We sell home appliances online and want to add a slim robot vacuum cleaner for flats with hard floors and short rugs. It travels by parcel, and returned units are cleaned and resold.

1. Body within 360 mm across and 80 mm high, to pass under furniture; parts that sweep the floor may reach further. Mass at most 3 kg.
2. Suction 1,200 Pa. The rating label will read 14.4 V, 28 W. Two hours on hard floors per charge, recharged within eight hours.
3. It picks up dust, crumbs and hair, and sweeps at least 35 mm beyond its own edge.
4. It travels at 0.25 m/s or more, crosses door strips 5 mm high, finds its own way and stops at stairs. A touch of 4 N on its front must turn it away.
5. It holds at least 0.35 litres of dirt, 0.15 kg. The customer can see how full it is, and empties it without tools.
6. It fits our charging base: two flat contacts 89 mm apart between centres, 48 mm behind the robot's front edge and about 9 mm above the floor, 19 V, 0.6 A. The base sends a 38 kHz infrared signal.
7. Packed, it survives a drop of 0.8 m. The battery must be cut off during transport.
8. The customer changes filter and sweeping parts without tools. Our returns desk changes battery and drives with a screwdriver. The top must not show scratches from wiping.
9. 100,000 a year, at a lower-middle price: cost matters in every part, but returns cost more than a few grams of plastic.

The maker is an appliance plant with its own presses, moulding and assembly lines. It has the usual suppliers of castings, sheet metal, turned parts, rubber, glass, springs, motors, batteries, electronics, extrusions and packaging.

## Design

## What the brief fixes

Two hours from a 14.4 V, 2.6 Ah pack leave 14.4 × 2.6 / 2 = 18.7 W on average. The 28 W rating is therefore for heavy work, not for the whole run.

The robot is budgeted at 2.7 kg, or 26.5 N. With the centre of mass an estimated 14 mm ahead of the axle and the caster 108.5 mm ahead, the caster carries 26.5 × 14 / 108.5 = 3.4 N and each drive wheel about 11.5 N.

The 5 mm strip is the worst drive case. A 65 mm wheel must lift its load over a lever of √(32.5² − 27.5²) = 17.3 mm, which takes 0.2 N m.

## Fitting everything under 80 mm

The tight place is above the roller. Its tunnel ends 41.9 mm above the floor, the exhaust duct at 55, the suction duct at 64.6 and the glass at 72. From the rear come bin, roller, battery and caster, with a wheel on each side.

| Choice | Taken | Alternative, and why it loses |
|---|---|---|
| Finding its way | Bumper, seven infrared obstacle sensors, wheel encoders | A 20 mm laser turret makes 72 + 20 = 92 mm |
| Bin | Behind the roller, pulled out rearward | Above the roller, 80 mm less tunnel, 5 mm of cover and 19 mm of filter leaves 14 mm; 0.35 litres would need 250 cm² |
| Blower | Fixed, ahead of the roller | In the bin it takes π × 34² × 16 = 0.06 litres of 0.4, and needs sliding contacts |
| Wheel gear case | Outboard, motor pointing inboard ahead of the tyre | Inboard, a 36 mm motor would reach 132 mm from the centreline, where the rim allows 128 |
| Top | 3 mm toughened glass | Plastic as thick saves about 0.3 kg but scratches |

## Wheels that keep their grip

Each gear case is also the suspension arm. It swings 32° about a pin 44 mm ahead of the axle and lets the wheel drop 25 mm. The spring is stretched 31 mm at 0.268 N/mm, so it pulls 8.3 N. With levers of 42.5 and 44 mm that gives 8 N at the tyre. This is less than the 11.5 N the wheel carries, so on flat floor the arms rest on their upper stops and the ride height is fixed. At full drop only about 1.8 N remains.

| Drive | Reduction | Speed | Rated / peak torque | What it gives |
|---|---|---|---|---|
| Wheel, size 370 motor | 53.5:1 | 85 rpm | 0.1 / 0.3 N m | 0.2 N m needed at the strip |
| Side brush, size 500 | 22:1 | 170 rpm | 0.02 / 0.05 N m | 0.7 N at the tips, peak |
| Roller, size 385 | 5.6:1 | 1,250 rpm | 0.035 / 0.06 N m | 3 N at the tips, peak |

The last wheel stage sees 0.3 / 0.0147 = 20.4 N at the teeth. On a face 5 mm wide in module 0.7, with a form factor of 0.245, that is 24 MPa, which nylon bears for short peaks: moist, it yields at about 40 MPa. The axle runs in a flanged bronze bush, and its gear's journal in the case lid.

## Bringing dirt to the mouth

A round body leaves 162 × (√2 − 1) = 67 mm of a square corner untouched. Two side brushes of 70 mm radius reach 42 mm past the rim and sweep inward. Both drives are identical; crossed motor leads turn the left one the other way.

The roller alternates four soft blades with four rows of bristles. Its tips press 0.5 mm into the floor. A soft lip behind it holds back grit.

## One air path, two vents

Air passes the roller, a 129 × 14.5 mm throat, the bin, a mesh and a pleated filter. It leaves the bin by a 100 × 6.4 mm outlet of 640 mm², close to the 707 mm² of the blower's 30 mm inlet. The exhaust crosses over the roller to both side vents. Foam seals the two joints that open with the bin, and a rubber flap shuts its inlet when the blower stops.

## Touch, stairs and transport

Two bumper springs of 0.145 N/mm give 1.6 N at rest and 2.5 N after the full 3 mm. Three drop sensors look down at the nose and ahead of the wheels. The front one is 39 mm ahead of the caster's contact, or 0.13 s at full speed; just after backing, while the caster still points ahead, 24 mm or 0.08 s. A switch at each arm reports a lifted wheel after about 20 mm of drop.

A rocker switch underneath cuts the battery for transport. The glass lies flush inside a rim with 1.1 mm of room round it, so that a knock on the rim doesn't go straight into its edge.

## Pieces at 100,000 a year

This volume pays for moulds with slides, so most screw bosses, snaps and seats are moulded in.

| Pieces | Material | Process | What it asks of the shape |
|---|---|---|---|
| Chassis, top frame, bumper, guard, housings, ducts | ABS | Injection moulding | Mostly 1.4 to 2.2 mm walls, 0.6° draft |
| Bin, bumper window, button | PC | Injection moulding | Slides for the bin's inlet and hinge holes |
| Gears | Acetal and PA6 in turn | Injection moulding | Larger wheels cored to thin webs |
| Wheel arm lids, caster fork | Acetal | Injection moulding | Running and snap seats |
| Tyres, roller blades; brush hubs | TPE; TPU | Moulded over hub, core or tufts | Inserts the mould can hold |
| Motor pinions | Brass C360 | Turned and hobbed | Press bore |
| Wheel axles, brush spindles, caster stem | Steel C10C | Cold headed | One shape, five per robot |
| Charging pads | Brass C260, nickel-plated | Stamped | Legs folded over inside |
| Flat seals; bin flap | Foam, felt; rubber | Die cut | Flat |

Motors, blower, battery, sensors, switches, bushes, bearing, glass, filter and screws are bought.

## Leads

The main board lies over the battery with side-entry sockets along its edges. Plugs that fit each other's sockets share a pin-out, so a mix-up can't reverse a supply. Wheel leads cross to the arms with slack. All motors at peak take 5.3 A, against a slow 6.3 A fuse and 8 A plugs.

## Building it and opening it again

1. Pads, switch, loudspeaker, drop sensors and caster go into the chassis.
2. Roller housing with its drive, brush drives and wheel modules follow, then the wheel springs.
3. Blower, ducts, sensor carrier and board go in from above, then the bin from behind.
4. The top takes eight screws from below. Bumper and strip, battery, roller, guard and side brushes finish it.

The customer squeezes two clips to free guard and roller, two tabs to free the filter frame, and pulls the side brushes off. The battery is behind two screws. Drives need bumper strip, bumper and top off first, and the roller's drive the board, ducts and blower as well.

## Check against the brief

| Need | Verdict |
|---|---|
| 360 × 80 mm | Met: 324 wide, 325 long, 72 high |
| 3 kg | Not shown yet: 2.7 kg is a budget, 0.5 kg of it glass; the pieces' masses must be added up |
| 1,200 Pa | To be tested with the mouth shut, as the trade states suction: no air flows then, filter and ducts take nothing, and the blower's 1,200 − 0 = 1,200 Pa leave nothing over for leaks, so a blower with more pressure must be chosen before release. In use the mouth gets less, by the losses in filter and ducts |
| 14.4 V, 28 W | Voltage met; power to be tested |
| Two hours | To be tested: holds only up to 18.7 W. The blower's full 15 W would leave 3.7 W, less than the roller's rated 0.035 × 131 = 4.6 W, so the blower must run slower on hard floors; how much has to be worked out |
| Eight-hour charge | Met by calculation: 2.6 Ah / 0.5 A = 5.2 h, and a short taper |
| Pick-up | To be tested; the roller head doesn't float, and must if rugs stop it |
| 35 mm beyond the edge | Met diagonally ahead, 42 mm; straight to the side it is 12 mm. Whether 35 mm are meant there too is a question to the buyer; it would take brushes of 162 + 35 − 104 = 93 mm radius and a new layout, since the tyres touch the floor only 87 mm behind the brushes' axes |
| 0.25 m/s | Met, 0.29 m/s |
| 5 mm strip | To be tested: torque suffices, but the tyres need a grip of 17.3 / 27.5 = 0.63, and the soft brush hubs are only 3 mm and the guard 5 mm above the floor, and must ride over; if they catch, they have to be raised |
| Finding its way | To be tested; it makes no map |
| Stairs | To be tested, forward and backward. There is no drop sensor for reversing, so the control program, not in the model yet, must let it back only along the track it has just driven, by half the wheel encoders' count and 100 mm at most. The wheels then stay on floor they have crossed as long as less than 1 − 0.5 = 0.5 of that count was slip; wheels that spin on the spot are the case to test, and a fall there calls for a rear drop sensor. The count starts afresh after each turn and when a lift switch trips. Off the base it backs by its own length, which takes its tail 2 × 325 = 650 mm away, and the manual must keep stairs 1.5 m from the base |
| 4 N touch | Springs take 2.5 N and leave 1.5 N for friction and switches; to be tested with the switches, and softer springs fitted if it exceeds 4 N. Struck off centre, the near switch gets 1.8 of its 2 mm and changes over at 1.4 |
| 0.35 litres, 0.15 kg, visible, no tools | Met, about 0.4 litres in a tinted clear bin; 0.15 kg in it leaves 2 N on the caster |
| Charging base | Met: pads 89 mm apart, 48 mm behind the front, 9.2 mm up; two 38 kHz receivers. Charging takes 16.8 × 0.5 = 8.4 W of its 11.4 W, to be measured with the logic on |
| 0.8 m drop | To be tested; the glass is the main risk, and box and cushions, not in the model yet, must be designed |
| Battery cut off | Met by the main switch |
| Service | Met, though drives take long to reach |
| Scratches | To be tested on the glass |
| Price | Not costed; every piece must be priced before release |

design.py (build123d, millimetres) builds the pieces and their assembly, and ends with product, the parts list, where each made piece names the folder of its shop programs. Its other words: bodies: what moves as one, the first standing still; joins: how the copies of a body hold; joints: a tree, each at 0 in the pose drawn; stops: copies that meet at the end of a range; couples: gears, screws, belts and cables; followers: pushed along until they touch; rolls: how it runs on the floor; springs: their two ends; cables: drawn only; order: each copy with the way it comes from, and how far; show: about six seconds of the product at work; along: threaded on before the wire is fixed; limbs: a latch, tab or flap that bends as part of its piece; yearly: how many are made in a year; spec: the ratings, loads, sizes and flows of such a product; drives: what moves each axis; tools: tool points with their payload. Part 1 of 4:

FILE: design.py
"""Slim robot vacuum cleaner. +x is its right, +y ahead, z up; the origin lies on the floor under the wheel axle."""

import math
from functools import cache

from build123d import *


# Mouldings and their screws
WALL, THIN, DRAFT, GAP = 2.2, 1.6, 0.6, 0.25
VESTIGE, DOOR_GATE_Y, COVER_GATE_Y = 0.6, 50, 55  # the room beside a gate's vestige, and the gates of battery door and wheel covers
COVE, THIN_COVE, SHUT_OFF = 1, 0.75, 4  # inside corners of walls and of thin walls; the lean of faces on which a mould's halves shut
BIG_PILOT, BIG_CLEAR, BIG_BOSS = 2.3, 3.3, 6  # tapping screw 2.9
PILOT, CLEAR, BOSS, HEAD_ROOM, CUP = 1.7, 2.5, 4.6, 4.6, 7  # tapping screw 2.2
TIGHT, PIN_TIGHT, RUNNING = 0.08, 0.02, 0.04  # a bush or spindle in a moulded seat; a gear pin in its hole; a spindle in its bush

# Belly
BODY_R, HEIGHT, BELLY = 160, 72, 10
FLOOR = BELLY + WALL
BEVEL_R, BEVEL_Z, RIM_Z = 134, 22, 24
RAMP_R, STEP_R, STEP_Z, NOSE_R = 106.5, 145.5, 17.5, 153
FENCE_R, FENCE_Z = 151, 34  # the chassis' front wall
SHOULDER = [(135, 13), (160, -0.5)]  # the slanted edge behind the bumper's ends
TOWERS = [(114, -93.5), (145.5, -2), (88, 20), (54, 97)]
TOWER_D, TOWER_BORE, TOWER_Z = 11, 7.2, 54
PAD_AT, PAD_W, PAD_L, PAD_T, PAD_Z = (44.5, 117), 23, 17.5, 0.4, 9.6
PAD_BOSS, PAD_LEG, PAD_TAB = (31, 25), 6, 3
PLUG_R, PLUG_ANGLE, PLUG_TOP = 137.5, 60, 19
CLIFFS = [(149.5, 19), (147.5, 90), (149.5, 161)]  # radius and angle
CLIFF_L, CLIFF_W, CLIFF_Z, CLIFF_TOP = 24, 7, 18, 30
SWITCH_AT, SWITCH_POCKET, SWITCH_Z = (108, -50), (26, 19), 16
SPEAKER_AT, SPEAKER_D, SPEAKER_Z, SOUND_R = (-120, -58), 28, 21, 4.5
RIB_T, RIB_Z = 1.3, 23  # the ribs in the belly run from point to point
RIBS = [((-93, 3), (76, 3)), ((-88, 20), (4, 20)), ((51, 20), (88, 20)), ((-73, 35), (1, 35)), ((55, 35), (73, 35)), ((-57.2, 3), (-57.2, 92.5)), ((-36, 3), (-36, 100)), ((0.8, 3), (0.8, 22)), ((25, 3), (25, 20)), ((60.5, 3), (60.5, 59)),
        ((-69.2, 70), (-17.5, 70)), *[rib for s in (1, -1) for rib in (((s * 54, 100), (s * 18, 100)), ((s * 30, 100), (s * 30, 140)), ((s * 93, -78), (s * 134, -78)), ((s * 114, -78), (s * 114, -106)))]]

# Top
DECK_Z, GLASS_Z, GLASS_R, GLASS_T, RING_R = 66.6, 68.8, 146, 3, 149.5
GLASS_ROOM, TAPE_T = 1.1, 0.2  # round the glass and under it
WING_ANGLE = 45  # the side wall ends and the bin's wall begins
VENT_ANGLE, VENT_L, VENT_H, VENT_Z, VENT_BAR = 23, 104, 30, 48, (83, 9)
VENT_HOLE, VENT_PITCH = 1.6, 3.3
BUTTON_Y, BUTTON_D, BUTTON_PLAY = 78, 19, 0.5
LEAD_NOTCHES = [(80, 71, 7.5, 5, 2), (93.5, -35, 5, 3.2, 1.8), (93.7, -43, 5, 4.6, 2.6)]  # in the ribs under the deck: x, y, width, length, height

# Bumper
BUMPER_Y, BUMPER_R, BUMPER_END, BUMP = 2.5, 162, 4.5, 3
STRIP_Z, STRIP_T, STRIP_R, SEAM_Z = 19.7, 2, 151, 26.2
STRIP_RIM, BEAD_Z, BEAD_T, BEAD_RUN = (2.5, 0.7), (29.5, 32.5), 0.5, 2  # the rim along the strip's inner edge, and the bead under the window
STRIP_SCREW_R, STRIP_SCREW_ANGLES = 157.7, (10.5, 33.5, 56, 82)
WINDOW_Z, WINDOW_END, WINDOW_T, WINDOW_CORNER = (37.5, 60.5), 22, 2, 2.5
STOP_PIN_AT, STOP_PIN_D, BUFFER_X = (153.5, 19), 3.6, (40, 46)
END_BUMP, SWAY = 4.2, 2  # struck off centre, the bumper's near end goes back so far, and its nose so far aside
MULLION_X, MULLION_W = 16, 12  # they lead the melt across the window's opening
RETURN_X, RETURN_Y, RETURN_Z, RETURN_D, RETURN_L = 34, 143, 30.5, 5, 13.5  # return springs
KNOCK_AT, KNOCK_Z, FINGER_AT, FINGER_W = (52, 137.5), 28, (56, 146.4), 9  # bumper switches
EYE_ANGLES, BEACON_ANGLES, EYE_Z, CARRIER_Z = (15, 40, 65, 90, 115, 140, 165), (77.5, 102.5), 50, 56
CARRIER_SCREW_R, CARRIER_SCREW_ANGLES = 146.5, (12, 62)

# Drive wheels. A gear stage is (module, pinion's teeth, wheel's teeth).
TYRE_D, TYRE_W, WHEEL_X, RIM_D, TREADS = 65, 17, 104.5, 58, 36
AXLE_Z = TYRE_D / 2
WELL = [(94.5, -38, 5), (117, -38, 2), (117, -21, 3), (134.5, -21, 1.5), (134.5, 38, 7), (113, 38, 1), (113, 33, 2), (94.5, 33, 1)]
WELL_X, WELL_Y, WELL_Z = (94.3, 134.7), -38.2, 56
WELL_R, WELL_CORNER = 142.6, (79.5, 46)  # the wall round a wheel module follows the rim, and cuts a corner beside the blower
COVER_X, COVER_Y, COVER_R = 67.5, (25, 70), 143.7
COVER_SCREWS = [(91.5, 30, 14.2), (75.5, 64, 14.2), (121, 62, 18.4), (135.5, 36.5, 19.8)]  # x, y and the height of the seat
DIMPLE_AT, DIMPLE, DIMPLE_Z = (128.7, 54), (4.2, 5), 14.8  # the pocket in the cover's bevel, from which a groove runs to the rim
ARM_X, ARM_W, ARM_R, ARM_WALL, ARM_JOINT = 113.5, 16, 17.6, 1.4, 14.9
PIVOT_Y, PIVOT_Z, PIVOT_D, DROP = 44, 19, 3, 32
WHEEL_STAGES, GEAR_SLOPE = [(0.5, 12, 50), (0.6, 12, 44), (0.7, 12, 42)], 7
SHIFT, BACKLASH = 0.3, 0.1  # profile shift of small pinions; play of each tooth, in modules
GEAR_PIN, ARM_PIN_Z, BOX_PIN_Z = 2, -0.7, 20  # the gear pins are shut in between blind holes
ARM_SCREWS = [(-14, -13.5), (24, -14), (28, 20.5)]
SPRING_X, SPRING_Z, SPRING_Y, SPRING_D = 127.2, 61.5, (-35, 46.5), 6  # y: its post, and the throat of the arm's horn
ARM_STOP_Z, STOP_RIB_X = 51.1, (ARM_X + 0.5, ARM_X + 2.3)  # the arm's upper stop, and the rib that ties it to the well's rear wall
DROP_AT, DROP_Z = (122.6, -26), 24  # wheel-drop switch
CAM_R, CAM_ANGLES, CAM_T = 64.2, (146, 149.5, 177), 2.4  # about the pivot: the foot of the ramp, and the dwell that holds the switch in for 25 degrees
ARM_BAND = (-2.5, 4.5)
MOTOR_370 = dict(d=24.4, length=30.8, shaft=2, reach=8, boss=6.2, screws=8.5, thread=3)
MOTOR_500 = dict(d=32, length=19.5, shaft=2, reach=8, boss=6.2, screws=9, thread=2)
MOTOR_385 = dict(d=27.7, length=37.8, shaft=2.3, reach=10, boss=10, screws=8, thread=2.5)
PINION_Z, PINION_L, KNURL = 1.9, 4, 0.03  # the motor shafts' knurls stand proud by this
SPINDLE_D, SPINDLE_L, TIP_D, TIP_L, HEX, HEX_L = 4, 10.9, 3.4, 6, 6, 4
BUSH_D, BUSH_L = 8, 8
FLANGE_D, FLANGE_T, FLANGE_Z, AXLE_TIGHT = 12, 2, 1.5, 0.05  # the axle's bush has a flange inside the gear case
AXLE_GEAR_Z = FLANGE_Z + FLANGE_T + 0.1

# Side brushes
BRUSH_AT, BRUSH_R, HUB_R, ARM_TIP_R, BRUSH_POSE = (104, 87), 70, 11, 20, (-5.5, 205.5)
DISH_R, DISH_Z, LUG_R = 30, 15.5, 16
HUB_Z, HEX_Z, TUFT_Z = (3, 13), 6.8, 7.6
TUFT_DIP, TUFT_T, TUFT_ROOT = 20, 2.4, 8  # free, the bristles end 11 below the floor
LIP_D, LIP_T = 5.4, 1.2  # the hub's lip, which clicks behind the spindle's head
BRUSH_STAGES, BRUSH_LINE = [(0.5, 12, 58), (0.5, 11, 50)], 30
BOX_Z, BOX_EAR = (22, 31.6), (31, 19.5)  # the flat gearbox
FELT_T, FELT_ROOM = 2, 1.5
BRUSH_BUSH_Z = HEX_Z + HEX_L + LIP_T + FELT_ROOM

# Caster
CASTER_Y, CASTER_WELL_R, CASTER_ROOF, TRAIL, CASTER_D, CASTER_W = 116, 22.5, 34, 7.5, 22, 21

# Roller and guard
ROLLER_Y, ROLLER_Z, MOUTH_MID = -33, 19.5, 4.4
ROLLER_PRESS, LIP_PRESS = 0.5, 0.3  # the floor bends the roller's tips and the scraper lip back by this
ROLLER_R = ROLLER_Z + ROLLER_PRESS
CORE_R, CORE_BORE, CORE_L, DISC_R = 10.5, 12.5, 136, 15
BLADE_T, BLADE_SWEEP, BLADE_POSE, GROOVE = 1.4, 4, 10, 1.5
TUFT_PITCH, TUFT_COUNT, TUFT_SWEEP, TUFT_D, TUFT_DEPTH = 3.28, 20, (15, 95), 1.6, 3.2
GUARD_X, GUARD_Y, GUARD_Z, GUARD_KNEES, GUARD_T = 84.5, (-68.5, -8.8), 5, (-59.5, -18.5), 1.7
MOUTH_W, MOUTH_Y, CROSSBAR = 148, (-50, -13), 24.6
COLLARS, KEY_R = [(CROSSBAR, 2.8), (66, 1.6)], 7.8  # place and width of the rings that tie the blades round the core; the drive cap's key
CLIP_X, CLIP_W, CLIP_NOTCH, CLIP_Y = 44.3, 18, 27, -62.3
CLIP_FOOT, CATCH_Z, BARB_X, BARB_W, BARB = 6.2, 10.3, 7, 3, 0.8  # the barbs sit low on the free leg, and draw back 1.3 when it is squeezed
SCRAPER_X, SCRAPER_Y, SCRAPER_Z = (23, 64.3), -60, 8.7
TUNNEL_R, TUNNEL_T, TUNNEL_X, THROAT_X, THROAT_Z, BULKHEAD_Y = 21, 1.4, (-74, 78.2), (-60, 69), (21.5, 36), -67.5
HOUSING_SCREWS = [(-60, -3), (25, -3), (89, -60), (-89, -60)]
ROLLER_STAGES, ROLLER_LINE, PLATE_X = [(0.6, 12, 56), (0.8, 20, 24)], 50, 80
DRIVE_EARS, DRIVE_FOOT, DRIVE_W, SQUARE = [(24, 21), (47, -14)], (84.3, -3), 11.8, 5.5
DRIVE_MOUNTS = [(34, 20), (-6, 23)]  # the motor plate is screwed to the roller housing here

# Air
BLOWER_AT, BLOWER_R, BLOWER_Z, BLOWER_EAR_R, BLOWER_EARS, INLET_D = (-42, 16), 34, (37, 53), 38.5, (20, 90, 200), 30
DUCT_X, DUCT_R, DUCT_Z = (-55, 45), 25, (56.6, 63)
DUCT_SCREWS = [(-62.5, -55), (47.5, -55), (-20.5, 49.5)]
SPOUT_X, SPOUT_Y = BLOWER_R + 4, (0.2 - BLOWER_R, -14)  # the blower's outlet, from its axis
TRUNK_X, GALLERY_Y, GALLERY_END, EXHAUST_T = 22, (-63, -47), 94.8, 1.5  # the exhaust duct: a trunk over the roller, and a gallery to both vents
EXHAUST_Z, WEB_Y = (THROAT_Z[1] + 2, DUCT_Z[0] - 2 * THIN), -4  # a web shuts each vent's chamber off at the front
GASKET_T, GASKET_W = 2.2, 3

# Bin
BIN_Y, BIN_X, BIN_REAR, BIN_Z, BIN_T, CHAMBER_R = -69.2, 90.8, (94, -120.3), 48.3, 1.9, 151
LEDGE_X, LEDGE_END, LEDGE_Z, BIN_TRAVEL = (86.3, 89), -104, 14.4, 115
POCKET = [(31, -133.5), (39.5, -158)]
LATCH_Y, LATCH_W, LATCH_FRONT, LATCH_Z, LATCH_TRAVEL, SHAFT_X = -146.5, 34, -136.8, 53, 3, 20.4
LATCH_SEAT, TONGUE_W, TONGUE_T, OVERRUN = 38.5, 16, 5.6, 0.4  # the bin can be pushed past its place, so that the latch drops in
LATCH_GATE_X = 11  # the button's gate, on its front
LID_CATCH_X, LID_CATCH_Y, LID_CATCH_Z, LID_BARB, LID_BEND = 96, (-117, -107), 46.3, 1, 4.5
TAIL_Y, TAIL_Z, TAIL_D, TAIL_W = -132.5, 12.2, 9, 11
AXLE_LIP = 0.05  # each side of the solid seats of caster and tail roller, whose axles a thumb pushes in
TRAY_Z, LID_Z, HINGE_Y, HINGE_X = 49.3, 66.2, -71, 88.4
HINGE_Z = TRAY_Z + 1.8
FRAME_X, FRAME_Y, FRAME_Z = 62, (-119, -73.5), (47.5, 57.5)
FRAME_STEP, FRAME_SEAL = 1.4, (2, 3)  # room for the foam round the frame; its width and height
BAYS, BAY_Y = [(-57.5, -22), (-16.5, 16.5), (22, 57.5)], (-115.5, -76.5)
MESH_T, FILTER_LEDGE = 0.3, 4.5
LUG_X, LUG_Y, LUG_Z, TAB_Y, TAB_BARB = 66, -99, 46.6, (-80, -110), 0.7  # the frame's pinch tabs catch in lugs of the tray
TRAY_BEADS = (5, 11.5)  # their distance from the frame
FLAP_T, FLAP_LAP, FLAP_GLUED, FLAP_OPEN = 0.5, 1.5, 5, 55  # the rubber flap behind the inlet

# Battery and board
DOOR = [(-30, 11.5, 4), (65, 11.5, 4), (65, 82, 3), (44.5, 94, 4), (-30, 94, 4)]
DOOR_SCREWS, DOOR_TABS = [(-16.5, 87), (44.5, 87)], (-8, 43)
PACK_AT, PACK = (19, 62), (69, 37, 37)  # four 18650 cells of 18.35 in their sleeve
BAY_ROOF, PACK_PAD_T = 50.5, 1.8
LEAD_AT, LEAD_ROOF, LEAD_BODY = (40, 31), 32, (12, 6.4)  # the battery's socket
NICHE = (2, 53, 21)  # its left, right and rear side: room for two fingers and the coiled lead
BOARD_Z, BOARD_T, TACT_H = 55, 1.6, 9.5
BOARD = [(64, 54), (64, 89), (46.5, 89), (46.5, 105), (57, 107), (57, 131)]  # its right half
BOARD_SCREWS = [(57.2, 68.3), (30, 112)]

# Side-entry sockets, JST PH and EH, Molex PicoBlade and Micro-Fit 3.0: a series' sizes, and each socket's series, pins, the middle of its mouth, and the way that this faces.
# Plugs that fit each other's sockets have the same pin-out: EH 2 brush motors, PH 2 switches, PH 3 dock, PH 4 drop sensors, PH 5 blower, PH 6 wheels, PH 7 and 8 the chains of eyes, PB 2 loudspeaker
SERIES = {"PH": dict(pitch=2, ends=3.9, deep=7.6, high=4.8, inside=4.8, proud=2), "EH": dict(pitch=2.5, ends=5, deep=8.2, high=4.2, inside=4.6, proud=2),
          "PB": dict(pitch=1.25, ends=3, deep=5.5, high=3.5, inside=3.6, proud=1), "MF": dict(pitch=3, ends=6.65, deep=9.9, high=5.6, inside=6.3, proud=7.7)}
SOCKETS = {"battery": ("MF", 3, 41, 55, 270), "main switch": ("MF", 2, 28, 55, 270), "roller": ("EH", 2, 18, 55.5, 270), "blower": ("PH", 5, -33, 62, 270), "speaker": ("PB", 2, -43.5, 56, 270),
           "pads": ("PH", 3, -31, 129, 90), "nose drop": ("PH", 4, 0, 129, 90), "right eyes": ("PH", 7, 17, 129, 90), "left eyes": ("PH", 8, -16, 129, 90),
           **{f"{hand} {name}": (series, pins, s * x, y, 90 + s * (a - 90)) for s, hand in ((1, "right"), (-1, "left")) for name, (series, pins, x, y, a) in
              {"wheel": ("PH", 6, 62, 80, 0), "lift": ("PH", 2, 52.3, 56, 270), "brush": ("EH", 2, 55, 112.5, 0), "drop": ("PH", 4, 55, 123, 0), "bumper": ("PH", 2, 41, 129, 90)}.items()}}

ADD, CUT, KEEP, ASIDE = Mode.ADD, Mode.SUBTRACT, Mode.INTERSECT, Mode.PRIVATE
SIDES = (1, -1)


# ---------------------------------------------------------------- sketches

def polar(r, angle, x=0, y=0):
    return x + r * math.cos(math.radians(angle)), y + r * math.sin(math.radians(angle))


def tan(angle):
    return math.tan(math.radians(angle))


def both(points):
    """Points of the right side, and their mirror images."""
    return [(s * p[0], *p[1:]) for s in SIDES for p in points]


def pair(shape):
    return [shape, shape.mirror(Plane.YZ)]


def poly(*corners):
    """A polygon; a corner's third number is its radius."""
    with BuildSketch() as sketch:
        with BuildLine():
            Polyline(*[c[:2] for c in corners], close=True)
        make_face()
        for x, y, r in (c for c in corners if c[2:] and c[2]):
            fillet(sketch.vertices().sort_by_distance((x, y, 0))[0], r)
    return sketch.sketch


def symmetric(*half):
    return poly(*half, *[(-c[0], *c[1:]) for c in reversed(half)])


def rect(x0, x1, y0, y1, r=0):
    return poly((x0, y0, r), (x1, y0, r), (x1, y1, r), (x0, y1, r))


def patch(x, y, w, h, r=0):
    return rect(x - w / 2, x + w / 2, y - h / 2, y + h / 2, r)


def disc(r, x=0, y=0):
    with BuildSketch() as sketch:
        with Locations(Location((x, y, 0), (0, 0, 263))):
            Circle(r)
    return sketch.sketch


def wrap(*circles):
    """The outline round circles (x, y, r), given anticlockwise."""
    ways = [math.degrees(math.atan2(b[1] - a[1], b[0] - a[0]) - math.acos((a[2] - b[2]) / math.dist(a[:2], b[:2]))) for a, b in zip(circles, circles[1:] + circles[:1])]
    with BuildSketch() as sketch:
        with BuildLine():
            for k, (x, y, r) in enumerate(circles):
                before, after, (u, v, s) = ways[k - 1], ways[k], circles[(k + 1) % len(circles)]
                ThreePointArc(polar(r, before, x, y), polar(r, before + (after - before) % 360 / 2, x, y), polar(r, after, x, y))
                Line(polar(r, after, x, y), polar(s, after, u, v))
        make_face()
    return sketch.sketch


def slot(a, b, width):
    return wrap((*a, width / 2), (*b, width / 2))


def band(r0, r1, a0, a1):
    with BuildSketch() as sketch:
        with BuildLine():
            for r in (r0, r1):
                ThreePointArc(*[polar(r, a) for a in (a0, (a0 + a1) / 2, a1)])
            for a in (a0, a1):
                Line(polar(r0, a), polar(r1, a))
        make_face()
    return sketch.sketch


def hexagon(across):
    return poly(*[polar(across / math.sqrt(3), 60 * k) for k in range(6)])


def teeth(module, count, shift, pinion=False):
    """Involute teeth of 20 degrees. A wheel has a tooth toward +x, a pinion a gap toward -x."""
    pitch, pressure = module * count / 2, math.radians(20)
    base, tip, root = pitch * math.cos(pressure), pitch + module * (1 + shift), pitch - module * (1.25 - shift)
    involute = lambda a: math.tan(a) - a
    half = lambda r: math.degrees((math.pi / 2 + 2 * shift * math.tan(pressure) - BACKLASH) / count + involute(pressure) - involute(math.acos(min(base / r, 1))))
    foot = base if base > root + 0.05 else root
    edges = []
    for k in range(count):
        a = 360 * k / count + pinion * (180 + 180 / count)
        for s in SIDES:
            edges.append(Edge.make_three_point_arc(*[polar(r, a + s * half(r)) for r in (foot, (foot + tip) / 2, tip)]))
            if foot > root:
                edges.append(Edge.make_line(polar(root, a + s * half(foot)), polar(foot, a + s * half(foot))))
        edges.append(Edge.make_line(polar(tip, a - half(tip)), polar(tip, a + half(tip))))
        edges.append(Edge.make_line(polar(root, a + half(foot)), polar(root, a + 360 / count - half(foot))))
    with BuildSketch() as sketch:
        add(Face(Wire(edges)))
    return sketch.sketch


def shift_of(stage):
    return SHIFT * (stage[1] < 17)


def pinion_of(stage):
    return teeth(stage[0], stage[1], shift_of(stage), pinion=True)


def wheel_of(stage):
    return teeth(stage[0], stage[2], -shift_of(stage))


def root_of(stage):
    return stage[0] * (stage[2] / 2 - 1.25 - shift_of(stage))


def centres(stages):
    """Distances of a straight train's shafts from its output, the motor's last."""
    spans = [m * (a + b) / 2 for m, a, b in reversed(stages)]
    return [sum(spans[:k + 1]) for k in range(len(spans))]


# ---------------------------------------------------------------- features

def rise(sketches, z0, z1, draft=DRAFT, mode=ADD, on=Plane.XY, rim=0):
    """Extrudes from z0 to z1 above the plane; the sides lean in by the draft on the way. rim: the radius round its far end."""
    start = on.offset(z0)
    neutral = Plane(start.origin, z_dir=on.z_dir * math.copysign(1, z1 - z0))
    solids = []
    for face in (f for s in (sketches if isinstance(sketches, list) else [sketches]) for f in s.faces()):
        solid = Solid.extrude(start.location * face, on.z_dir * (z1 - z0))
        sides = [f for f in solid.faces() if abs(f.normal_at().dot(on.z_dir)) < 0.5]
        solid = solid.draft(sides, neutral, draft) if draft else solid
        solids.append(solid.fillet(rim, solid.faces().sort_by(Axis(neutral.origin, neutral.z_dir))[-1].edges()) if rim else solid)
    if mode != ASIDE:
        add(solids, mode=mode)
    return solids


def posts(points, d, z0, z1, draft=DRAFT, mode=ADD, on=Plane.XY, rim=0):
    """Round bosses or cored holes, d across at z0."""
    return rise([disc(d / 2, *p[:2]) for p in points], z0, z1, draft, mode, on, rim)


def corners(shape, inside=True, where=lambda edge: True):
    """The edges at which two of its faces meet in a sharp inside corner, or outside corner."""
    beside, found = {}, []
    for face in shape.faces():
        for edge in face.edges():
            beside.setdefault(edge, []).append(face)
    for edge, faces in beside.items():
        if len(faces) == 2 and where(edge):
            a, b = [face.normal_at(edge @ 0.4) for face in faces]
            if a.dot(b) < 0.6 and shape.is_inside(edge @ 0.4 + (a - b) * 0.02) == inside:
                found.append(edge)
    return found


def edges_at(shape, points):
    """Its longer edges that pass nearest to these points."""
    edges = [(edge, edge.bounding_box()) for edge in shape.edges() if edge.length > 9]
    near = lambda at: [edge for edge, box in edges if all(low - 3 < v < high + 3 for low, v, high in zip(box.min, at, box.max))]
    return [min(near(at), key=lambda edge: edge.distance_to(Vector(at))) for at in points]


def coved(room, r, where=lambda edge: True):
    """A room to be cut out, rounded so that it leaves no sharp inside corners."""
    return room.solid().fillet(r, corners(room.solid(), False, where))


def holes(points, d, z0, z1, on=Plane.XY):
    posts(points, d, z0, z1, 0, CUT, on)


def pilots(points, d, z0, z1, mode=CUT):
    """Cored holes for tapping screws, entered at z0."""
    return posts(points, d + 0.05, z0, z1, DRAFT, mode)


def lathe(profile, at=(0, 0), start=263, arc=360):
    """A profile of (radius, z) revolved about an upright axis."""
    return Pos(*at) * Solid.revolve(Rot(0, 0, start) * Plane.XZ.location * poly(*profile).face(), arc, Axis.Z)


def bore(d, z0, z1, at=(0, 0), lead=0.3):
    """A round seat, entered at z0 over a chamfer."""
    way = math.copysign(1, z1 - z0)
    return lathe([(0, z0 - way * 0.01), (d / 2 + lead, z0 - way * 0.01), (d / 2, z0 + way * lead), (d / 2, z1), (0, z1)], at)


def seat(d, z0, z1, through=True, draft=2 * DRAFT):
    """The seat of a bush or bearing, entered at z0: a straight land, and draft toward each open end."""
    way, land = math.copysign(1, z1 - z0), 2.7
    mouth = (abs(z1 - z0) - land) / (2 if through else 1)
    flare = d / 2 + mouth * tan(draft)
    far = [(flare, z1)] if through else []
    return lathe([(0, z0), (flare + 0.25, z0), (flare, z0 + way * 0.25), (d / 2, z0 + way * mouth), (d / 2, z0 + way * (mouth + land)), *far, (0, z1)])


def keyhole(y, z, d, below):
    """A seat for a pin, seen along it, into which the pin snaps from underneath."""
    neck = d / 2 - AXLE_LIP
    return disc(d / 2, y, z) + poly((y - neck, z), (y - neck, z - d / 2), (y - d / 2 - 0.2, below), (y + d / 2 + 0.2, below), (y + neck, z - d / 2), (y + neck, z))


ORIGIN = [(0, 0)]
ACROSS = Plane.YZ  # sketches of (y, z), heights along x
AHEAD = Plane.XZ  # sketches of (x, z), heights along -y

# Places worked out from the sizes
WHEEL_SHAFTS, BRUSH_SHAFTS, ROLLER_SHAFTS = centres(WHEEL_STAGES), centres(BRUSH_STAGES), centres(ROLLER_STAGES)
ARM_PIVOT = (PIVOT_Y, PIVOT_Z - AXLE_Z)
PIVOT_R = ARM_R + ARM_PIVOT[1]
BRUSH_FRAMES = {s: Location((s * BRUSH_AT[0], BRUSH_AT[1], 0), (0, 0, 90 + s * (90 - BRUSH_LINE))) for s in SIDES}
BOX_POSTS = [tuple((BRUSH_FRAMES[s] * Pos(BOX_EAR[0], t * BOX_EAR[1])).position)[:2] for s in SIDES for t in SIDES]
BLOWER_POSTS = [polar(BLOWER_EAR_R, a, *BLOWER_AT) for a in BLOWER_EARS]
CARRIER_SCREWS = both([polar(CARRIER_SCREW_R, a) for a in CARRIER_SCREW_ANGLES])
STRIP_SCREWS = both([polar(STRIP_SCREW_R, a, 0, BUMPER_Y) for a in STRIP_SCREW_ANGLES])
SCRAPER_SCREWS = [(MOUTH_MID + s * x, SCRAPER_Y) for s in SIDES for x in SCRAPER_X]
CLIPS = [MOUTH_MID + s * CLIP_X for s in SIDES]
COVER_ANCHORS = [(WELL_X[0] - 2.8, COVER_Y[0] - 1.4), (COVER_SCREWS[1][0], COVER_Y[1] + 1), (COVER_SCREWS[2][0], COVER_Y[1] + 1), polar(STEP_R - 0.6, 13)]  # where ribs tie the covers' bosses to the walls
CLIFF_FRAMES = [Location((*polar(r, a), 0), (0, 0, a - 90)) for r, a in CLIFFS]
PLUG_FRAMES = [Rot(0, 0, s * (90 - PLUG_ANGLE)) for s in SIDES]
VENT_FRAMES = [Rot(0, 0, -VENT_ANGLE), Rot(0, 0, 180 + VENT_ANGLE)]
DRIVE_PLANE = Plane((PLATE_X, ROLLER_Y, ROLLER_Z), x_dir=(0, *polar(1, ROLLER_LINE)), z_dir=(1, 0, 0))
MOUNT_PLACES = [tuple(DRIVE_PLANE.from_local_coords(at))[1:] for at in DRIVE_MOUNTS]
TUFTS = [(s * (k + 0.5) * TUFT_PITCH, TUFT_SWEEP[0] - BLADE_POSE + (TUFT_SWEEP[1] - TUFT_SWEEP[0]) * k / (TUFT_COUNT - 1) + 90 * row)
         for row in range(4) for k in range(TUFT_COUNT) for s in SIDES if abs((k + 0.5) * TUFT_PITCH - CROSSBAR) > 1]  # place along the core, angle round it


# ---------------------------------------------------------------- chassis

def rear_half(back=0):
    (x0, y0), (x1, y1) = SHOULDER
    return symmetric((x0, y0 - back), (2 * x1 - x0, 2 * y1 - y0 - back), (2 * x1 - x0, -BODY_R - 10))


@cache
def belly(d=0):
    """All that lies above the underside, or above a face d inside it."""
    z, heel = BELLY + d, BEVEL_R - d / 4
    nose = [(STEP_R - d + 0.6, HEIGHT)] if d else [(STEP_R + 0.1, BEVEL_Z), (NOSE_R, BEVEL_Z), (NOSE_R, HEIGHT)]
    tail = [(BODY_R - 2 * d, BEVEL_Z + 0.2 * d, COVE if d else 0), (BODY_R - 1.8 * d, HEIGHT)]
    ramp_end = z + (STEP_Z + 0.3 - BELLY) * (STEP_R + 2 - RAMP_R) / (STEP_R - RAMP_R)
    ramp_from = math.degrees(math.atan2(BRUSH_AT[1], BRUSH_AT[0]))
    with BuildPart() as part:
        add(lathe([(0, z), (heel, z), *tail, (0, HEIGHT)], start=90))
        rise(rear_half(1.15 * d), BELLY - 1, HEIGHT + 1, -DRAFT, KEEP)
        add(lathe([(0, z), (heel, z), (STEP_R - d, STEP_Z + d / 2), *nose, (0, HEIGHT)], start=270))
        add(lathe([(RAMP_R, 0), (RAMP_R, z), (STEP_R + 2, ramp_end), (STEP_R + 2, 0)], start=ramp_from, arc=180 - 2 * ramp_from), mode=CUT)
        dish = [(0, 0), (0, DISH_Z + d), (DISH_R - 4.5 + 0.5 * d, DISH_Z + d, 9 + d), (DISH_R + 4.5 + 0.5 * d, 2 * BELLY - DISH_Z + d), (DISH_R + 4.5 + 0.5 * d, 0)]
        add([lathe(dish, at, start=90) for at in both([BRUSH_AT])], mode=CUT)
        lug = [(0, DISH_Z + 0.9), (LUG_R - d, DISH_Z + 0.9), (LUG_R - d + 0.4, RIM_Z + 1), (0, RIM_Z + 1)] if d else \
            [(0, 13.6), (LUG_R - 4, 13.6), (LUG_R - 3.7, 14.3), (LUG_R - 2.2, 14.3), (LUG_R - 1.9, 15), (LUG_R - 0.2, 15), (LUG_R, RIM_Z + 1), (0, RIM_Z + 1)]
        add([lathe(lug, at) for at in both([BRUSH_AT])])
        rise([patch(*at, PAD_BOSS[0] - 2 * d, PAD_BOSS[1] - 2 * d, 6 - d) for at in both([PAD_AT])], PAD_Z + d, RIM_Z - 2, -2)
    return part.part


def cover_outline(more=0):
    x, (y0, y1) = COVER_X - more, (COVER_Y[0] - more, COVER_Y[1] + more)
    return poly((x, y0, 11 + more), (BODY_R, y0), (BODY_R, y1), (x, y1, 6 + more)) & disc(COVER_R + min(more, 0.8))


def door_outline(more=0):
    with BuildSketch() as sketch:
        add(poly(*DOOR))
        if more:
            offset(amount=more)
    return sketch.sketch


def bin_outline(more=0):
    """The bin in plan, with the wings of its rear wall."""
    x, y = BIN_REAR
    body = symmetric((BIN_X + more, BIN_Y + more / 3), (x + more, y + more), (x + 10, y - 2 + more), (x + 10, -BODY_R - 10))
    return (body + band(BODY_R - 2.1 - more, BODY_R + 5, 180 + WING_ANGLE + 0.1 - more, 360 - WING_ANGLE - 0.1 + more)) & disc(BODY_R - 0.4 + 10 * more)


def ledge(more=0):
    return poly((LEDGE_X[0] - more, BIN_Y + 1), (LEDGE_X[1] - more, LEDGE_END - more), (BIN_REAR[0] + 0.8, LEDGE_END - more), (BIN_X + 1.5, BIN_Y + 1))


def plug_outline(more=0):
    return patch(0, PLUG_R, 15 + 2 * more, 11 + 2 * more, 1 + more) + patch(0, PLUG_R - 5.5, 6 + 2 * more, 6 + 2 * more, 2 + more)


def drive_outline(more=0):
    """The roller's gearbox inside, along its line of shafts."""
    output, middle, motor = (0, 0, 11 + more), (ROLLER_SHAFTS[0], 0, 18 + more), (ROLLER_SHAFTS[1], 0, 11.3 + more)
    return wrap(output, middle, motor, middle)


def bay(more):
    return patch(*PACK_AT, PACK[0] + 1.6 + 2 * more, PACK[1] + 1.6 + 2 * more, 2 + more)


def niche(more):
    left, right, rear = NICHE
    return rect(left - more, right + more, rear - more, PACK_AT[1], 2 + more)


def well_outline(more=0):
    """The inside of the wall that shuts a wheel module in."""
    (x0, x1), (u, v), x, (y0, y1) = WELL_X, WELL_CORNER, COVER_X - GAP, (COVER_Y[0] - GAP, COVER_Y[1] - 0.2)
    return poly((x0 - more, WELL_Y - more, 1 + more), (x1 + more, WELL_Y - more, 1 + more), (x1 + more, y1 + more), (x - more, y1 + more, 6 + more),
                (x - more, v - more * tan(15), 6 + more), (u - more * tan(30), y0 - more, 6 + more), (x0 - more, y0 - more)) & disc(WELL_R + more)


def well_walls():
    """They stand on the belly, and hang just over the wheel covers where they cross them."""
    with BuildPart(mode=ASIDE) as walls:
        rise(well_outline(WALL) - well_outline(), BELLY + 1, WELL_Z)
        rise(rect(WELL_X[0] - 3.2, WELL_X[0] - 1, COVER_Y[0] - 3.4, COVER_Y[0] - 1), BELLY + 1, TOWER_Z)  # joins the tower in its corner
        rise(rect(ARM_X + ARM_W + 3.7, WELL_X[1] + 1, PIVOT_Y - 1.5, PIVOT_Y + 1.5), PIVOT_Z - 0.6, RIM_Z + 2)  # keeps the pivot pin in
        add(Pos(0, 0, 1) * belly(), mode=KEEP)
        add(rise(cover_outline(GAP), BELLY - 1, RIM_Z, 0, ASIDE)[0] - Pos(0, 0, WALL + GAP) * belly(), mode=CUT)
        x, y, z = COVER_SCREWS[3]
        holes([(x, y)], CUP + 0.2, BELLY, z)
    return pair(walls.part)


def under_stop():
    """The rooms under the right arm's stop, under its rib, and under the rib's web, which is clear of the arm. They widen downward."""
    (x0, x1), step, more = STOP_RIB_X, -ARM_R - 0.8, (ARM_STOP_Z - DROP_Z) * tan(DRAFT)
    tops = (rect(x0, WELL_X[1] + 1.2, -6, 6), ARM_STOP_Z), (rect(x0, x1, step, 0), ARM_STOP_Z), (rect(x0 - more, x1 + more, WELL_Y - 1, step), DROP_Z)
    return [rise(top, z, BELLY, -SHUT_OFF, ASIDE)[0] for top, z in tops]


def vent_walls(thick):
    """In plan: the walls that part each vent's chamber from the middle of the body, and from the front."""
    return [rect(GALLERY_END - WALL / 2 - thick / 2, GALLERY_END - WALL / 2 + thick / 2, BIN_Y + 1, WELL_Y), rect(WELL_X[1] + 1, BODY_R - 2.7, WEB_Y - thick / 2, WEB_Y + thick / 2)]

def make_chassis():
    caster, (rear_x, rear_y) = (0, CASTER_Y), BIN_REAR
    small = [(both(BOARD_SCREWS), BOARD_Z), (BOX_POSTS, BOX_Z[1] - 2), (CARRIER_SCREWS, FENCE_Z), (DUCT_SCREWS[2:], DUCT_Z[0] - THIN), (BLOWER_POSTS, BLOWER_Z[0])]
    with BuildPart() as chassis:
        # Shell and front wall
        rise(disc(BODY_R + 5), BELLY - 2, RIM_Z, 0)
        add(belly(WALL), mode=CUT)
        rise(band(FENCE_R, NOSE_R, 10, 170), RIM_Z, FENCE_Z)
        fillet(edges_at(chassis.part, [(0, FENCE_R, RIM_Z)]), COVE)

        # Pedestals of the lift switches, posts of the wheel springs, and the walls of the vents' chambers and of the bin's recess
        with BuildPart():
            rise(pair(rect(WELL[1][0] + 0.3, WELL_X[1] + 1, DROP_AT[1] - 1.5, DROP_AT[1] + 1.1)), BELLY + 1, DROP_Z)
            posts(both([(SPRING_X, SPRING_Y[0])]), 4.4, BELLY + 1, DECK_Z - GAP)
            rise(pair(rect(SPRING_X - 1.1, SPRING_X + 1.1, WELL_Y - 1.2, SPRING_Y[0])), BELLY + 1, WELL_Z)
            rise(pair(rect(SPRING_X - 0.6, SPRING_X + 0.6, WELL_Y + 0.1, SPRING_Y[0])), WELL_Z, SPRING_Z - 0.5)  # the hook lies on this
            rise([wall for right in vent_walls(WALL) for wall in pair(right)], BELLY + 1, WELL_Z)
            rise(rect(-BODY_R, BODY_R, GALLERY_Y[0] - EXHAUST_T, GALLERY_Y[1] + EXHAUST_T), EXHAUST_Z[0] - 0.1, WELL_Z + 1, -DRAFT, CUT)
            recess = poly((BIN_X, BIN_Y + WALL), (BIN_X + 2.9, BIN_Y + WALL), (rear_x + 2.9, rear_y + 2.8), (rear_x + 6, rear_y + 2.2), polar(BODY_R - 5.4, 0.5 - WING_ANGLE),
                          polar(BODY_R - 2.6, 0.5 - WING_ANGLE), polar(BODY_R - 2.6, -48), (rear_x + 6, rear_y - 1.2), (rear_x - 1, rear_y - 1))
            rise(pair(recess), BELLY + 1, DECK_Z - GAP, 0.55)
            rise(pair(rect(GUARD_X + 0.7, BIN_X + 1, BIN_Y - 1, BIN_Y + WALL + 0.1)), BELLY + 1, BIN_Z - 3)

        # Battery bay, caster well and the pockets for switch, loudspeaker and plugs
        with BuildPart() as bays:
            rise(door_outline(1.9), BELLY + 1, FLOOR + WALL)
            rise(bay(WALL), BELLY + 1, BAY_ROOF + 1.8)
            rise(niche(WALL), BELLY + 1, LEAD_ROOF + 1.8)
            fillet(corners(bays.part, where=lambda edge: edge.bounding_box().size.Z < 0.1), COVE)
            rise(patch(DUCT_SCREWS[2][0] + 2, DUCT_SCREWS[2][1], 3, BOSS), BELLY + 1, BAY_ROOF + 1.8)  # ties the duct's post to the bay
            rise(patch(0, BUTTON_Y, 14, THIN), BAY_ROOF + 1, BOARD_Z)
            posts([caster], 2 * (CASTER_WELL_R + WALL), BELLY + 1, CASTER_ROOF + WALL, rim=COVE + WALL)
            posts([caster], 8.4, CASTER_ROOF + 1, CASTER_ROOF + SPINDLE_L - 0.2)
            rise(patch(*SWITCH_AT, SWITCH_POCKET[0] + 4, SWITCH_POCKET[1] + 3.6, 3), BELLY + 1, SWITCH_Z + 2)
            rise(disc(SPEAKER_D / 2 + 1.8, *SPEAKER_AT) - disc(SPEAKER_D / 2 - 1.6, *SPEAKER_AT), BELLY + 1, SPEAKER_Z + 2)
            rise([f * plug_outline(1.6) for f in PLUG_FRAMES], BELLY + 1, PLUG_TOP + 1.6)

        # Screw towers and posts, pedestals for the bumper's switches, and channels for its springs
        with BuildPart():
            posts(both(TOWERS), TOWER_D, BELLY + 1, TOWER_Z)
            posts(DOOR_SCREWS, 12, BELLY + 1, FLOOR + 4)
            posts([DRIVE_FOOT], 8.6, BELLY + 1, FLOOR + 2)
            add([p for points, top in small for p in posts(points, BOSS, top, BELLY + 1, -0.55, ASIDE)])
            posts(HOUSING_SCREWS + DOOR_SCREWS, BIG_BOSS, ROLLER_Z, BELLY + 1, -DRAFT)
            posts(DOOR_SCREWS, BIG_BOSS, ROLLER_Z, RIM_Z)
            rise([patch(*at, 13, 3.2) for at in both([KNOCK_AT])], BELLY + 1, KNOCK_Z)
            channel = patch(RETURN_X, RETURN_Y + 2.6, RETURN_D + 4.6, 9.4) - patch(RETURN_X, RETURN_Y + 5.2, RETURN_D + 0.6, 10)
            rise(pair(patch(RETURN_X, RETURN_Y + 3, THIN, 9) & disc(NOSE_R - 0.6)), BELLY + 1, RETURN_Z - RETURN_D / 2 - 0.2)  # the channel's floor
            rise(pair(channel & disc(NOSE_R - 0.6)), BELLY + 1, FENCE_Z - 0.2)
        with BuildPart():
            rise([slot(*rib, RIB_T) for rib in RIBS], RIB_Z, BELLY + 1, -DRAFT)
        add(belly(), mode=KEEP)

        # The lip inside the side walls, the ears that limit the bumper, and the drop sensors' pockets
        with BuildPart():
            rise(pair(band(BODY_R - 3.9, BODY_R - 2.4, 1.5 - WING_ANGLE, -1.5)), RIM_Z, RIM_Z + 3)
            rise([patch(x, y - END_BUMP / 2, 8, END_BUMP + 7, 2) for x, y in both([STOP_PIN_AT])], BEVEL_Z, RIM_Z, 0)
            rise([f * patch(0, 0, CLIFF_L + 3.2, CLIFF_W + 3.2, 1.5) for f in CLIFF_FRAMES], RIM_Z - 1, CLIFF_Z)
            rise([f * patch(0, 0, CLIFF_L + 3.2, CLIFF_W + 3.2, 1.5) for f in CLIFF_FRAMES], RIM_Z - 1, CLIFF_TOP)
            rise([f * patch(0, -0.75, CLIFF_L + 3.2, CLIFF_W + 4.7, 1.5) for f in CLIFF_FRAMES[::2]], RIM_Z - 1, CLIFF_TOP)  # ties the side pockets to the wheel wells
            posts(both([(KNOCK_AT[0] + s * 3.25, KNOCK_AT[1]) for s in SIDES]), 2.04, KNOCK_Z - 1, KNOCK_Z + 5, 0)
            posts(both([(DROP_AT[0] + s * 3.25, DROP_AT[1]) for s in SIDES]), 2.04, DROP_Z - 1, DROP_Z + 5, 0)
            bulge = rise(drive_outline(3.6), GUARD_X + 0.3 - PLATE_X, WELL_X[0] - PLATE_X, 0, ASIDE, DRIVE_PLANE)[0]  # under the roller's last gear
            add(bulge & Solid.make_box(200, 200, BELLY + 1, Plane((0, -100, 0))))

        # Openings
        with BuildPart(mode=CUT):
            rise([slot((x, y - END_BUMP + 0.2), (x, y - 0.2), STOP_PIN_D + 0.4) for x, y in both([STOP_PIN_AT])], BEVEL_Z, RIM_Z, 0)
            rise([f * patch(0, 0, CLIFF_L - 0.1, CLIFF_W - 0.1, 0.8) for f in CLIFF_FRAMES], CLIFF_Z, FENCE_Z + 1, -DRAFT)
            rise([f * patch(0, 0, CLIFF_L - 0.1, CLIFF_W - 0.1, 0.8) for f in CLIFF_FRAMES], CLIFF_Z, STEP_Z - 1, 0)
            rise(pair(rect(KNOCK_AT[0] - 7.5, FINGER_AT[0] + FINGER_W / 2 + SWAY + 0.5, KNOCK_AT[1] + 1.4, KNOCK_AT[1] + 12)), KNOCK_Z, FENCE_Z + 1, -2)
            mouth = symmetric((RETURN_D / 2 + 0.45, 2), (RETURN_D / 2 + 0.45, 4), (RETURN_D / 2 + 3, 10))
            rise(pair(Pos(RETURN_X, RETURN_Y) * mouth), RETURN_Z - RETURN_D / 2 - 0.2, FENCE_Z + 1, -2)
            room = rise(drive_outline(1.9), 0, DRIVE_W + 0.3, 0, ASIDE, DRIVE_PLANE)[0]
            add(room & Solid.make_box(200, 200, FLOOR + 0.5, Plane((0, -100, 0))))
            rise(Pos(0, OVERRUN) * bin_outline(0.3), BELLY - 1, HEIGHT, -DRAFT)
            rise(rect(-GUARD_X - 0.3, GUARD_X + 0.3, BIN_Y - 2, GUARD_Y[1] + GAP), 0, FLOOR + 1, 0)
            rise(pair(poly(*WELL)), BELLY - 1, RIM_Z, -DRAFT)
            rise(pair(cover_outline(GAP)), BELLY - 1, RIM_Z + 1, -DRAFT)
            rise(pair(cover_outline(GAP) & patch(*TOWERS[2], 2 * TOWER_D, 2 * TOWER_D)), BELLY - 1, TOWER_Z + 1, -DRAFT)
            rise([BRUSH_FRAMES[s] * box_outline(1.65) for s in SIDES], BOX_Z[0] - 0.2, RIM_Z + COVE, 0)
        with BuildPart(mode=CUT):
            rise(door_outline(GAP), BELLY - 1, FLOOR, 0)
            rise(bay(0), FLOOR - 1, BAY_ROOF, rim=COVE)
            rise(niche(0), FLOOR - 1, LEAD_ROOF, rim=COVE)
            rise(patch(*LEAD_AT, LEAD_BODY[1] + 0.3, LEAD_BODY[0] + 0.3), LEAD_ROOF - 1, LEAD_ROOF + 2, 0)
            rise([rect(x - 5.4, x + 5.4, DOOR[0][1] - 3.5, DOOR[0][1] + 6.5) for x in DOOR_TABS], FLOOR, FLOOR + 4, 0)
            rise([rect(x - 5.4, x + 5.4, DOOR[0][1], DOOR[0][1] + 6.5) for x in DOOR_TABS], BELLY, FLOOR, 0)
            add(lathe([(0, 0), (CASTER_WELL_R + 1.5, 0), (CASTER_WELL_R + 1.5, BELLY - 1), (CASTER_WELL_R, BELLY + 1), (CASTER_WELL_R - 0.3, CASTER_ROOF, COVE), (0, CASTER_ROOF)], caster))
            add(bore(SPINDLE_D + 0.2, CASTER_ROOF + SPINDLE_L - 0.2, CASTER_ROOF - 1, caster))
        with BuildPart(mode=CUT):
            posts(both([BRUSH_AT]), BUSH_D + 3.7, BELLY, RIM_Z, 0)
            rise(patch(*SWITCH_AT, *SWITCH_POCKET, 1.5), BELLY - 1, SWITCH_Z, 1)
            rise(patch(*SWITCH_AT, 19.4, 13), BELLY, RIM_Z, 0)
            posts([SPEAKER_AT], SPEAKER_D + 0.3, SPEAKER_Z, SPEAKER_Z + 3, 0)
            posts([SPEAKER_AT] + [polar(SOUND_R, 90 + 72 * k, *SPEAKER_AT) for k in range(5)], 1.8, BELLY - 1, SPEAKER_Z, 0)
            rise([f * plug_outline() for f in PLUG_FRAMES], BELLY, PLUG_TOP)
            rise([f * patch(0, PLUG_R - 1, 8, 4, 1) for f in PLUG_FRAMES], BELLY, PLUG_TOP + 2, 0)
            rise([patch(x, y + s * (PAD_L / 2 - 0.5), PAD_LEG + 0.4, 1.2) for x, y in both([PAD_AT]) for s in SIDES], PAD_Z - 1, FLOOR, 0)
            lead_in = poly((PAD_AT[1] + PAD_L / 2 + 0.6, PAD_Z), (PAD_AT[1] + PAD_BOSS[1] / 2 + 1, PAD_Z), (PAD_AT[1] + PAD_BOSS[1] / 2 + 1, PAD_Z + 1.5))
            for s in SIDES:
                rise(lead_in, s * PAD_AT[0] - 8.5, s * PAD_AT[0] + 8.5, 0, on=ACROSS)

        rise(pair(rect(BIN_X, LID_CATCH_X + 2.6, BIN_REAR[1] - 5, LID_CATCH_Y[1] + 2)), LID_CATCH_Z - 4, HEIGHT, -DRAFT, CUT)  # room for the bin lid's catches

        # The wheel wells, the bin's ledges, the arms' upper stops, and the bosses that hang over the wheel covers
        add(well_walls())
        rise(pair(CLIFF_FRAMES[0] * patch(0, -0.8, CLIFF_L + 3.4, CLIFF_W + 4.8, 1.5) & cover_outline(0.6)), RIM_Z + 1.2, COVER_SCREWS[3][2] + 0.5, -DRAFT)  # the side pockets' ties hang just over the covers
        x, y, z = COVER_SCREWS[3]
        rise(pair(poly((x + 0.2, y - 1.9), (x + 4.8, y - 1.9), (x + 2.1, y + 7.5), (x + 0.2, y + 7.5))), z + 0.5, CLIFF_TOP - 0.2)  # shuts the slit between tie and wall
        holes(both(TOWERS), BIG_BOSS + 0.6, TOWER_Z, WELL_Z + 1)
        with BuildPart():
            rise(pair(Pos(0, OVERRUN) * ledge()), LEDGE_Z - 2, LEDGE_Z, 0)
            rise(pair(rect(STOP_RIB_X[0], WELL_X[1] + 1.2, -6, 6)), ARM_STOP_Z, ARM_STOP_Z + 2.4, 0)
            stop_room, rib_room, web_room = under_stop()
            outer_pad = poly((WELL_X[1] - 0.65, ARM_STOP_Z), (WELL_X[1] - 0.2, FLOOR + 0.3), (WELL_X[1] + 1.2, FLOOR + 0.3), (WELL_X[1] + 1.2, ARM_STOP_Z))
            rear_pad = poly((WELL_Y + 0.3, DROP_Z), (WELL_Y + 0.15, FLOOR - 0.2), (WELL_Y - 1, FLOOR - 0.2), (WELL_Y - 1, DROP_Z))
            add(pair(rise(outer_pad, -BODY_R, BODY_R, 0, ASIDE, AHEAD)[0] & stop_room) + pair(rise(rear_pad, 0, BODY_R, 0, ASIDE, ACROSS)[0] & web_room))
            rise(pair(rect(*STOP_RIB_X, WELL_Y - 1, 6)), ARM_STOP_Z, WELL_Z)
            add(pair(rise(rect(*STOP_RIB_X, WELL_Y - 1, -ARM_R), ARM_STOP_Z, DROP_Z, -DRAFT, ASIDE)[0] - rib_room))
            rise([rib for s in SIDES for rib in pair(rect(STOP_RIB_X[0] + 1, WELL_X[1] + 1.2, s * 4.2 - 0.8, s * 4.2 + 0.8))], ARM_STOP_Z + 2, WELL_Z)
            rise(pair(patch(SPRING_X, 0, SPRING_D + 2.4, 12)), ARM_STOP_Z + 3.2, WELL_Z + 1, 0, CUT)  # room for the spring when the wheel drops
            for (x, y, z), anchor in zip(COVER_SCREWS, COVER_ANCHORS):
                posts(both([(x, y)]), 5, z, z + 7.5)
                rise(pair(slot((x, y), anchor, 1.5)), z, max(z + 3.5, BOX_Z[0] - 1.2))

        # The roots of what carries the wheels, the brushes, the bin and the caster are rounded
        wheels = both([(WELL_X[1] + WALL, WELL[2][1], FLOOR + 2), (WELL_X[1] + WALL, COVER_Y[0] - 8, FLOOR + 3), (WELL_X[1] - 1, 0, ARM_STOP_Z)])
        brushes_and_bin = both([(BRUSH_AT[0], BRUSH_AT[1] + LUG_R - WALL, DISH_Z + 1), (rear_x + 2, LEDGE_END, LEDGE_Z + 2)])
        swivel = [(0, CASTER_Y + CASTER_WELL_R + WALL, STEP_Z + 1), (0, CASTER_Y - CASTER_WELL_R - WALL, FLOOR + WALL), (0, CASTER_Y + SPINDLE_D, CASTER_ROOF + WALL)]
        for roots in (wheels, brushes_and_bin, swivel):
            fillet(edges_at(chassis.part, roots), COVE)

        # Room for the stubs of the gates of battery door, wheel covers and guard
        rise(patch(DOOR[0][0], DOOR_GATE_Y, 2 * VESTIGE, 5), BELLY - 1, FLOOR, 0, CUT)
        rise(pair(patch(COVER_X, COVER_GATE_Y, 2 * VESTIGE, 4)), BELLY - 1, FLOOR, 0, CUT)
        rise(patch(-GUARD_X, ROLLER_Y, 2 * VESTIGE, 5), BELLY - 1, FLOOR + 1, 0, CUT)

        # Screw holes
        with BuildPart(mode=CUT):
            posts(both(TOWERS), TOWER_BORE, BELLY - 1, TOWER_Z - 2)
            posts(both(TOWERS), BIG_CLEAR, TOWER_Z - 3, TOWER_Z + 1, 0)
            posts(DOOR_SCREWS, 9.2, BELLY, FLOOR + 2.2, 0)
            pilots(DOOR_SCREWS, BIG_PILOT, FLOOR + 2, RIM_Z + 1, ADD)
            pilots(HOUSING_SCREWS, BIG_PILOT, ROLLER_Z, FLOOR - 0.8, ADD)
            posts([DRIVE_FOOT], 5.4, BELLY - 1, FLOOR, 0)
            posts([DRIVE_FOOT], CLEAR, BELLY, FLOOR + 3, 0)
            for points, top in small:
                pilots(points, PILOT, top, max(top - 9, BEVEL_Z + 1), ADD)
            for x, y, z in COVER_SCREWS:
                pilots(both([(x, y)]), PILOT, z, z + 6.2, ADD)
    return chassis.part


def make_battery_door():
    rear = DOOR[0][1]
    with BuildPart() as door:
        rise(door_outline() - disc(CASTER_WELL_R + 1.7, 0, CASTER_Y), BELLY, FLOOR, 0)
        posts(DOOR_SCREWS, 8.8, FLOOR - 1, FLOOR + 2.2, 0)
        holes(DOOR_SCREWS, 6, BELLY, FLOOR + 0.6)
        holes(DOOR_SCREWS, BIG_CLEAR, BELLY, FLOOR + 3)
        tab = poly((rear + 3, FLOOR - 1), (rear + 2.8, FLOOR + 1.7), (rear - 2.5, FLOOR + 1.7), (rear - 2.5, FLOOR + 0.7), (rear - 1.5, FLOOR + 0.2), (rear, FLOOR + 0.2), (rear, FLOOR - 1))
        for x in DOOR_TABS:
            rise(tab, x - 5, x + 5, 0, on=ACROSS)
    return door.part


def make_battery_pad():
    with BuildPart() as pad:
        rise(patch(0, 0, 50, 14, 2), 0, PACK_PAD_T, 0)
    return pad.part


def make_blanking_plug():
    with BuildPart() as plug:
        rise(plug_outline(0.12), PLUG_TOP, BELLY, -DRAFT)
        add(Pos(0, 0, -0.4) * lathe([(RAMP_R, BELLY), (STEP_R, STEP_Z + 0.3), (STEP_R, RIM_Z), (RAMP_R, RIM_Z)], start=70, arc=40), mode=KEEP)
    return plug.part


def pad_section(set_over):
    """Half of the charging pad's legs, seen from the side; the tabs are bent over inside the chassis."""
    y, t, top = PAD_L / 2, PAD_T, WALL + PAD_T
    if set_over:
        return poly((0, 0), (y, 0, 2 * t), (y, top + t, 2 * t), (y - PAD_TAB, top + t), (y - PAD_TAB, top), (y - t, top, t), (y - t, t, t), (0, t))
    end = top + PAD_TAB - 0.65 * t
    return poly((0, 0), (y, 0, 2 * t), (y, end), (y - t, end), (y - t, t, t), (0, t))


def make_charging_pad(set_over=True):
    with BuildPart() as pad:
        reliefs = [patch(0, s * PAD_L / 2, PAD_LEG + 1.6, 2.4) for s in SIDES]
        rise(patch(0, 0, PAD_W, PAD_L, 2) - reliefs, 0, PAD_T, 0)
        rise(pair(pad_section(set_over)), -PAD_LEG / 2, PAD_LEG / 2, 0, on=ACROSS)
    return pad.part


# ---------------------------------------------------------------- top

def side_wall(outer, inner, start, arc):
    """A layer of the leaning side wall, between two depths under its skin."""
    lean = (DECK_Z - RIM_Z) * tan(DRAFT)
    return lathe([(BODY_R - inner, RIM_Z), (BODY_R - outer, RIM_Z), (BODY_R - outer - lean, DECK_Z), (BODY_R - inner - lean, DECK_Z)], start=start, arc=arc)


def vent_outline(more=0):
    return slot((VENT_H / 2 - VENT_L / 2, VENT_Z), (VENT_L / 2 - VENT_H / 2, VENT_Z), VENT_H + 2 * more)


def vent_window():
    """The right vent's opening as seen along x, the way in which its slide draws."""
    across = lambda u, r: polar(r, math.degrees(math.asin(u / r)) - VENT_ANGLE)[1]
    straight, r = (VENT_L - VENT_H) / 2, VENT_H / 2 + 0.3
    ends = [(across(s * straight, depth), across(s * (straight + r), depth)) for s, depth in ((1, BODY_R - WALL - 0.3), (-1, BODY_R - 0.6))]
    with BuildSketch() as sketch:
        add(rect(ends[1][0], ends[0][0], VENT_Z - r, VENT_Z + r))
        for middle, tip in ends:
            with Locations((middle, VENT_Z)):
                Ellipse(abs(tip - middle), r)
    return sketch.sketch


def deck_ribs():
    """They carry the walls of the right wheel well and vent chamber on up to the deck."""
    foot, (end, web) = WELL_Z + 0.2, vent_walls(RIB_T)
    under_rim = poly((WELL_X[1], foot), (BODY_R - 2, foot), (BODY_R - 2, DECK_Z), (153.5, GLASS_Z + 1.5), (GLASS_R + 2, GLASS_Z + 1.5), (GLASS_R + 2, DECK_Z + 1), (WELL_X[1], DECK_Z + 1))
    with BuildPart(mode=ASIDE) as ribs:
        rise(well_outline((WALL + RIB_T) / 2) - well_outline((WALL - RIB_T) / 2), foot, DECK_Z + 1, -DRAFT)
        rise(end & rect(0, BODY_R, BIN_Y + WALL, 0), foot, DECK_Z + 1, -DRAFT)
        rise(end & rect(0, BODY_R, GALLERY_Y[0] - EXHAUST_T, GALLERY_Y[1] + EXHAUST_T), EXHAUST_Z[1] + THIN + 0.2, foot, 0)
        add(rise(web + Pos(2, 0) * web, foot, HEIGHT, -DRAFT, ASIDE)[0] & rise(under_rim, -10, 10, 0, ASIDE, AHEAD)[0])
        for x, y, wide, long, high in LEAD_NOTCHES:
            rise(patch(x, y, wide, long), foot - 1, foot + high, 2, CUT)
    return ribs.part
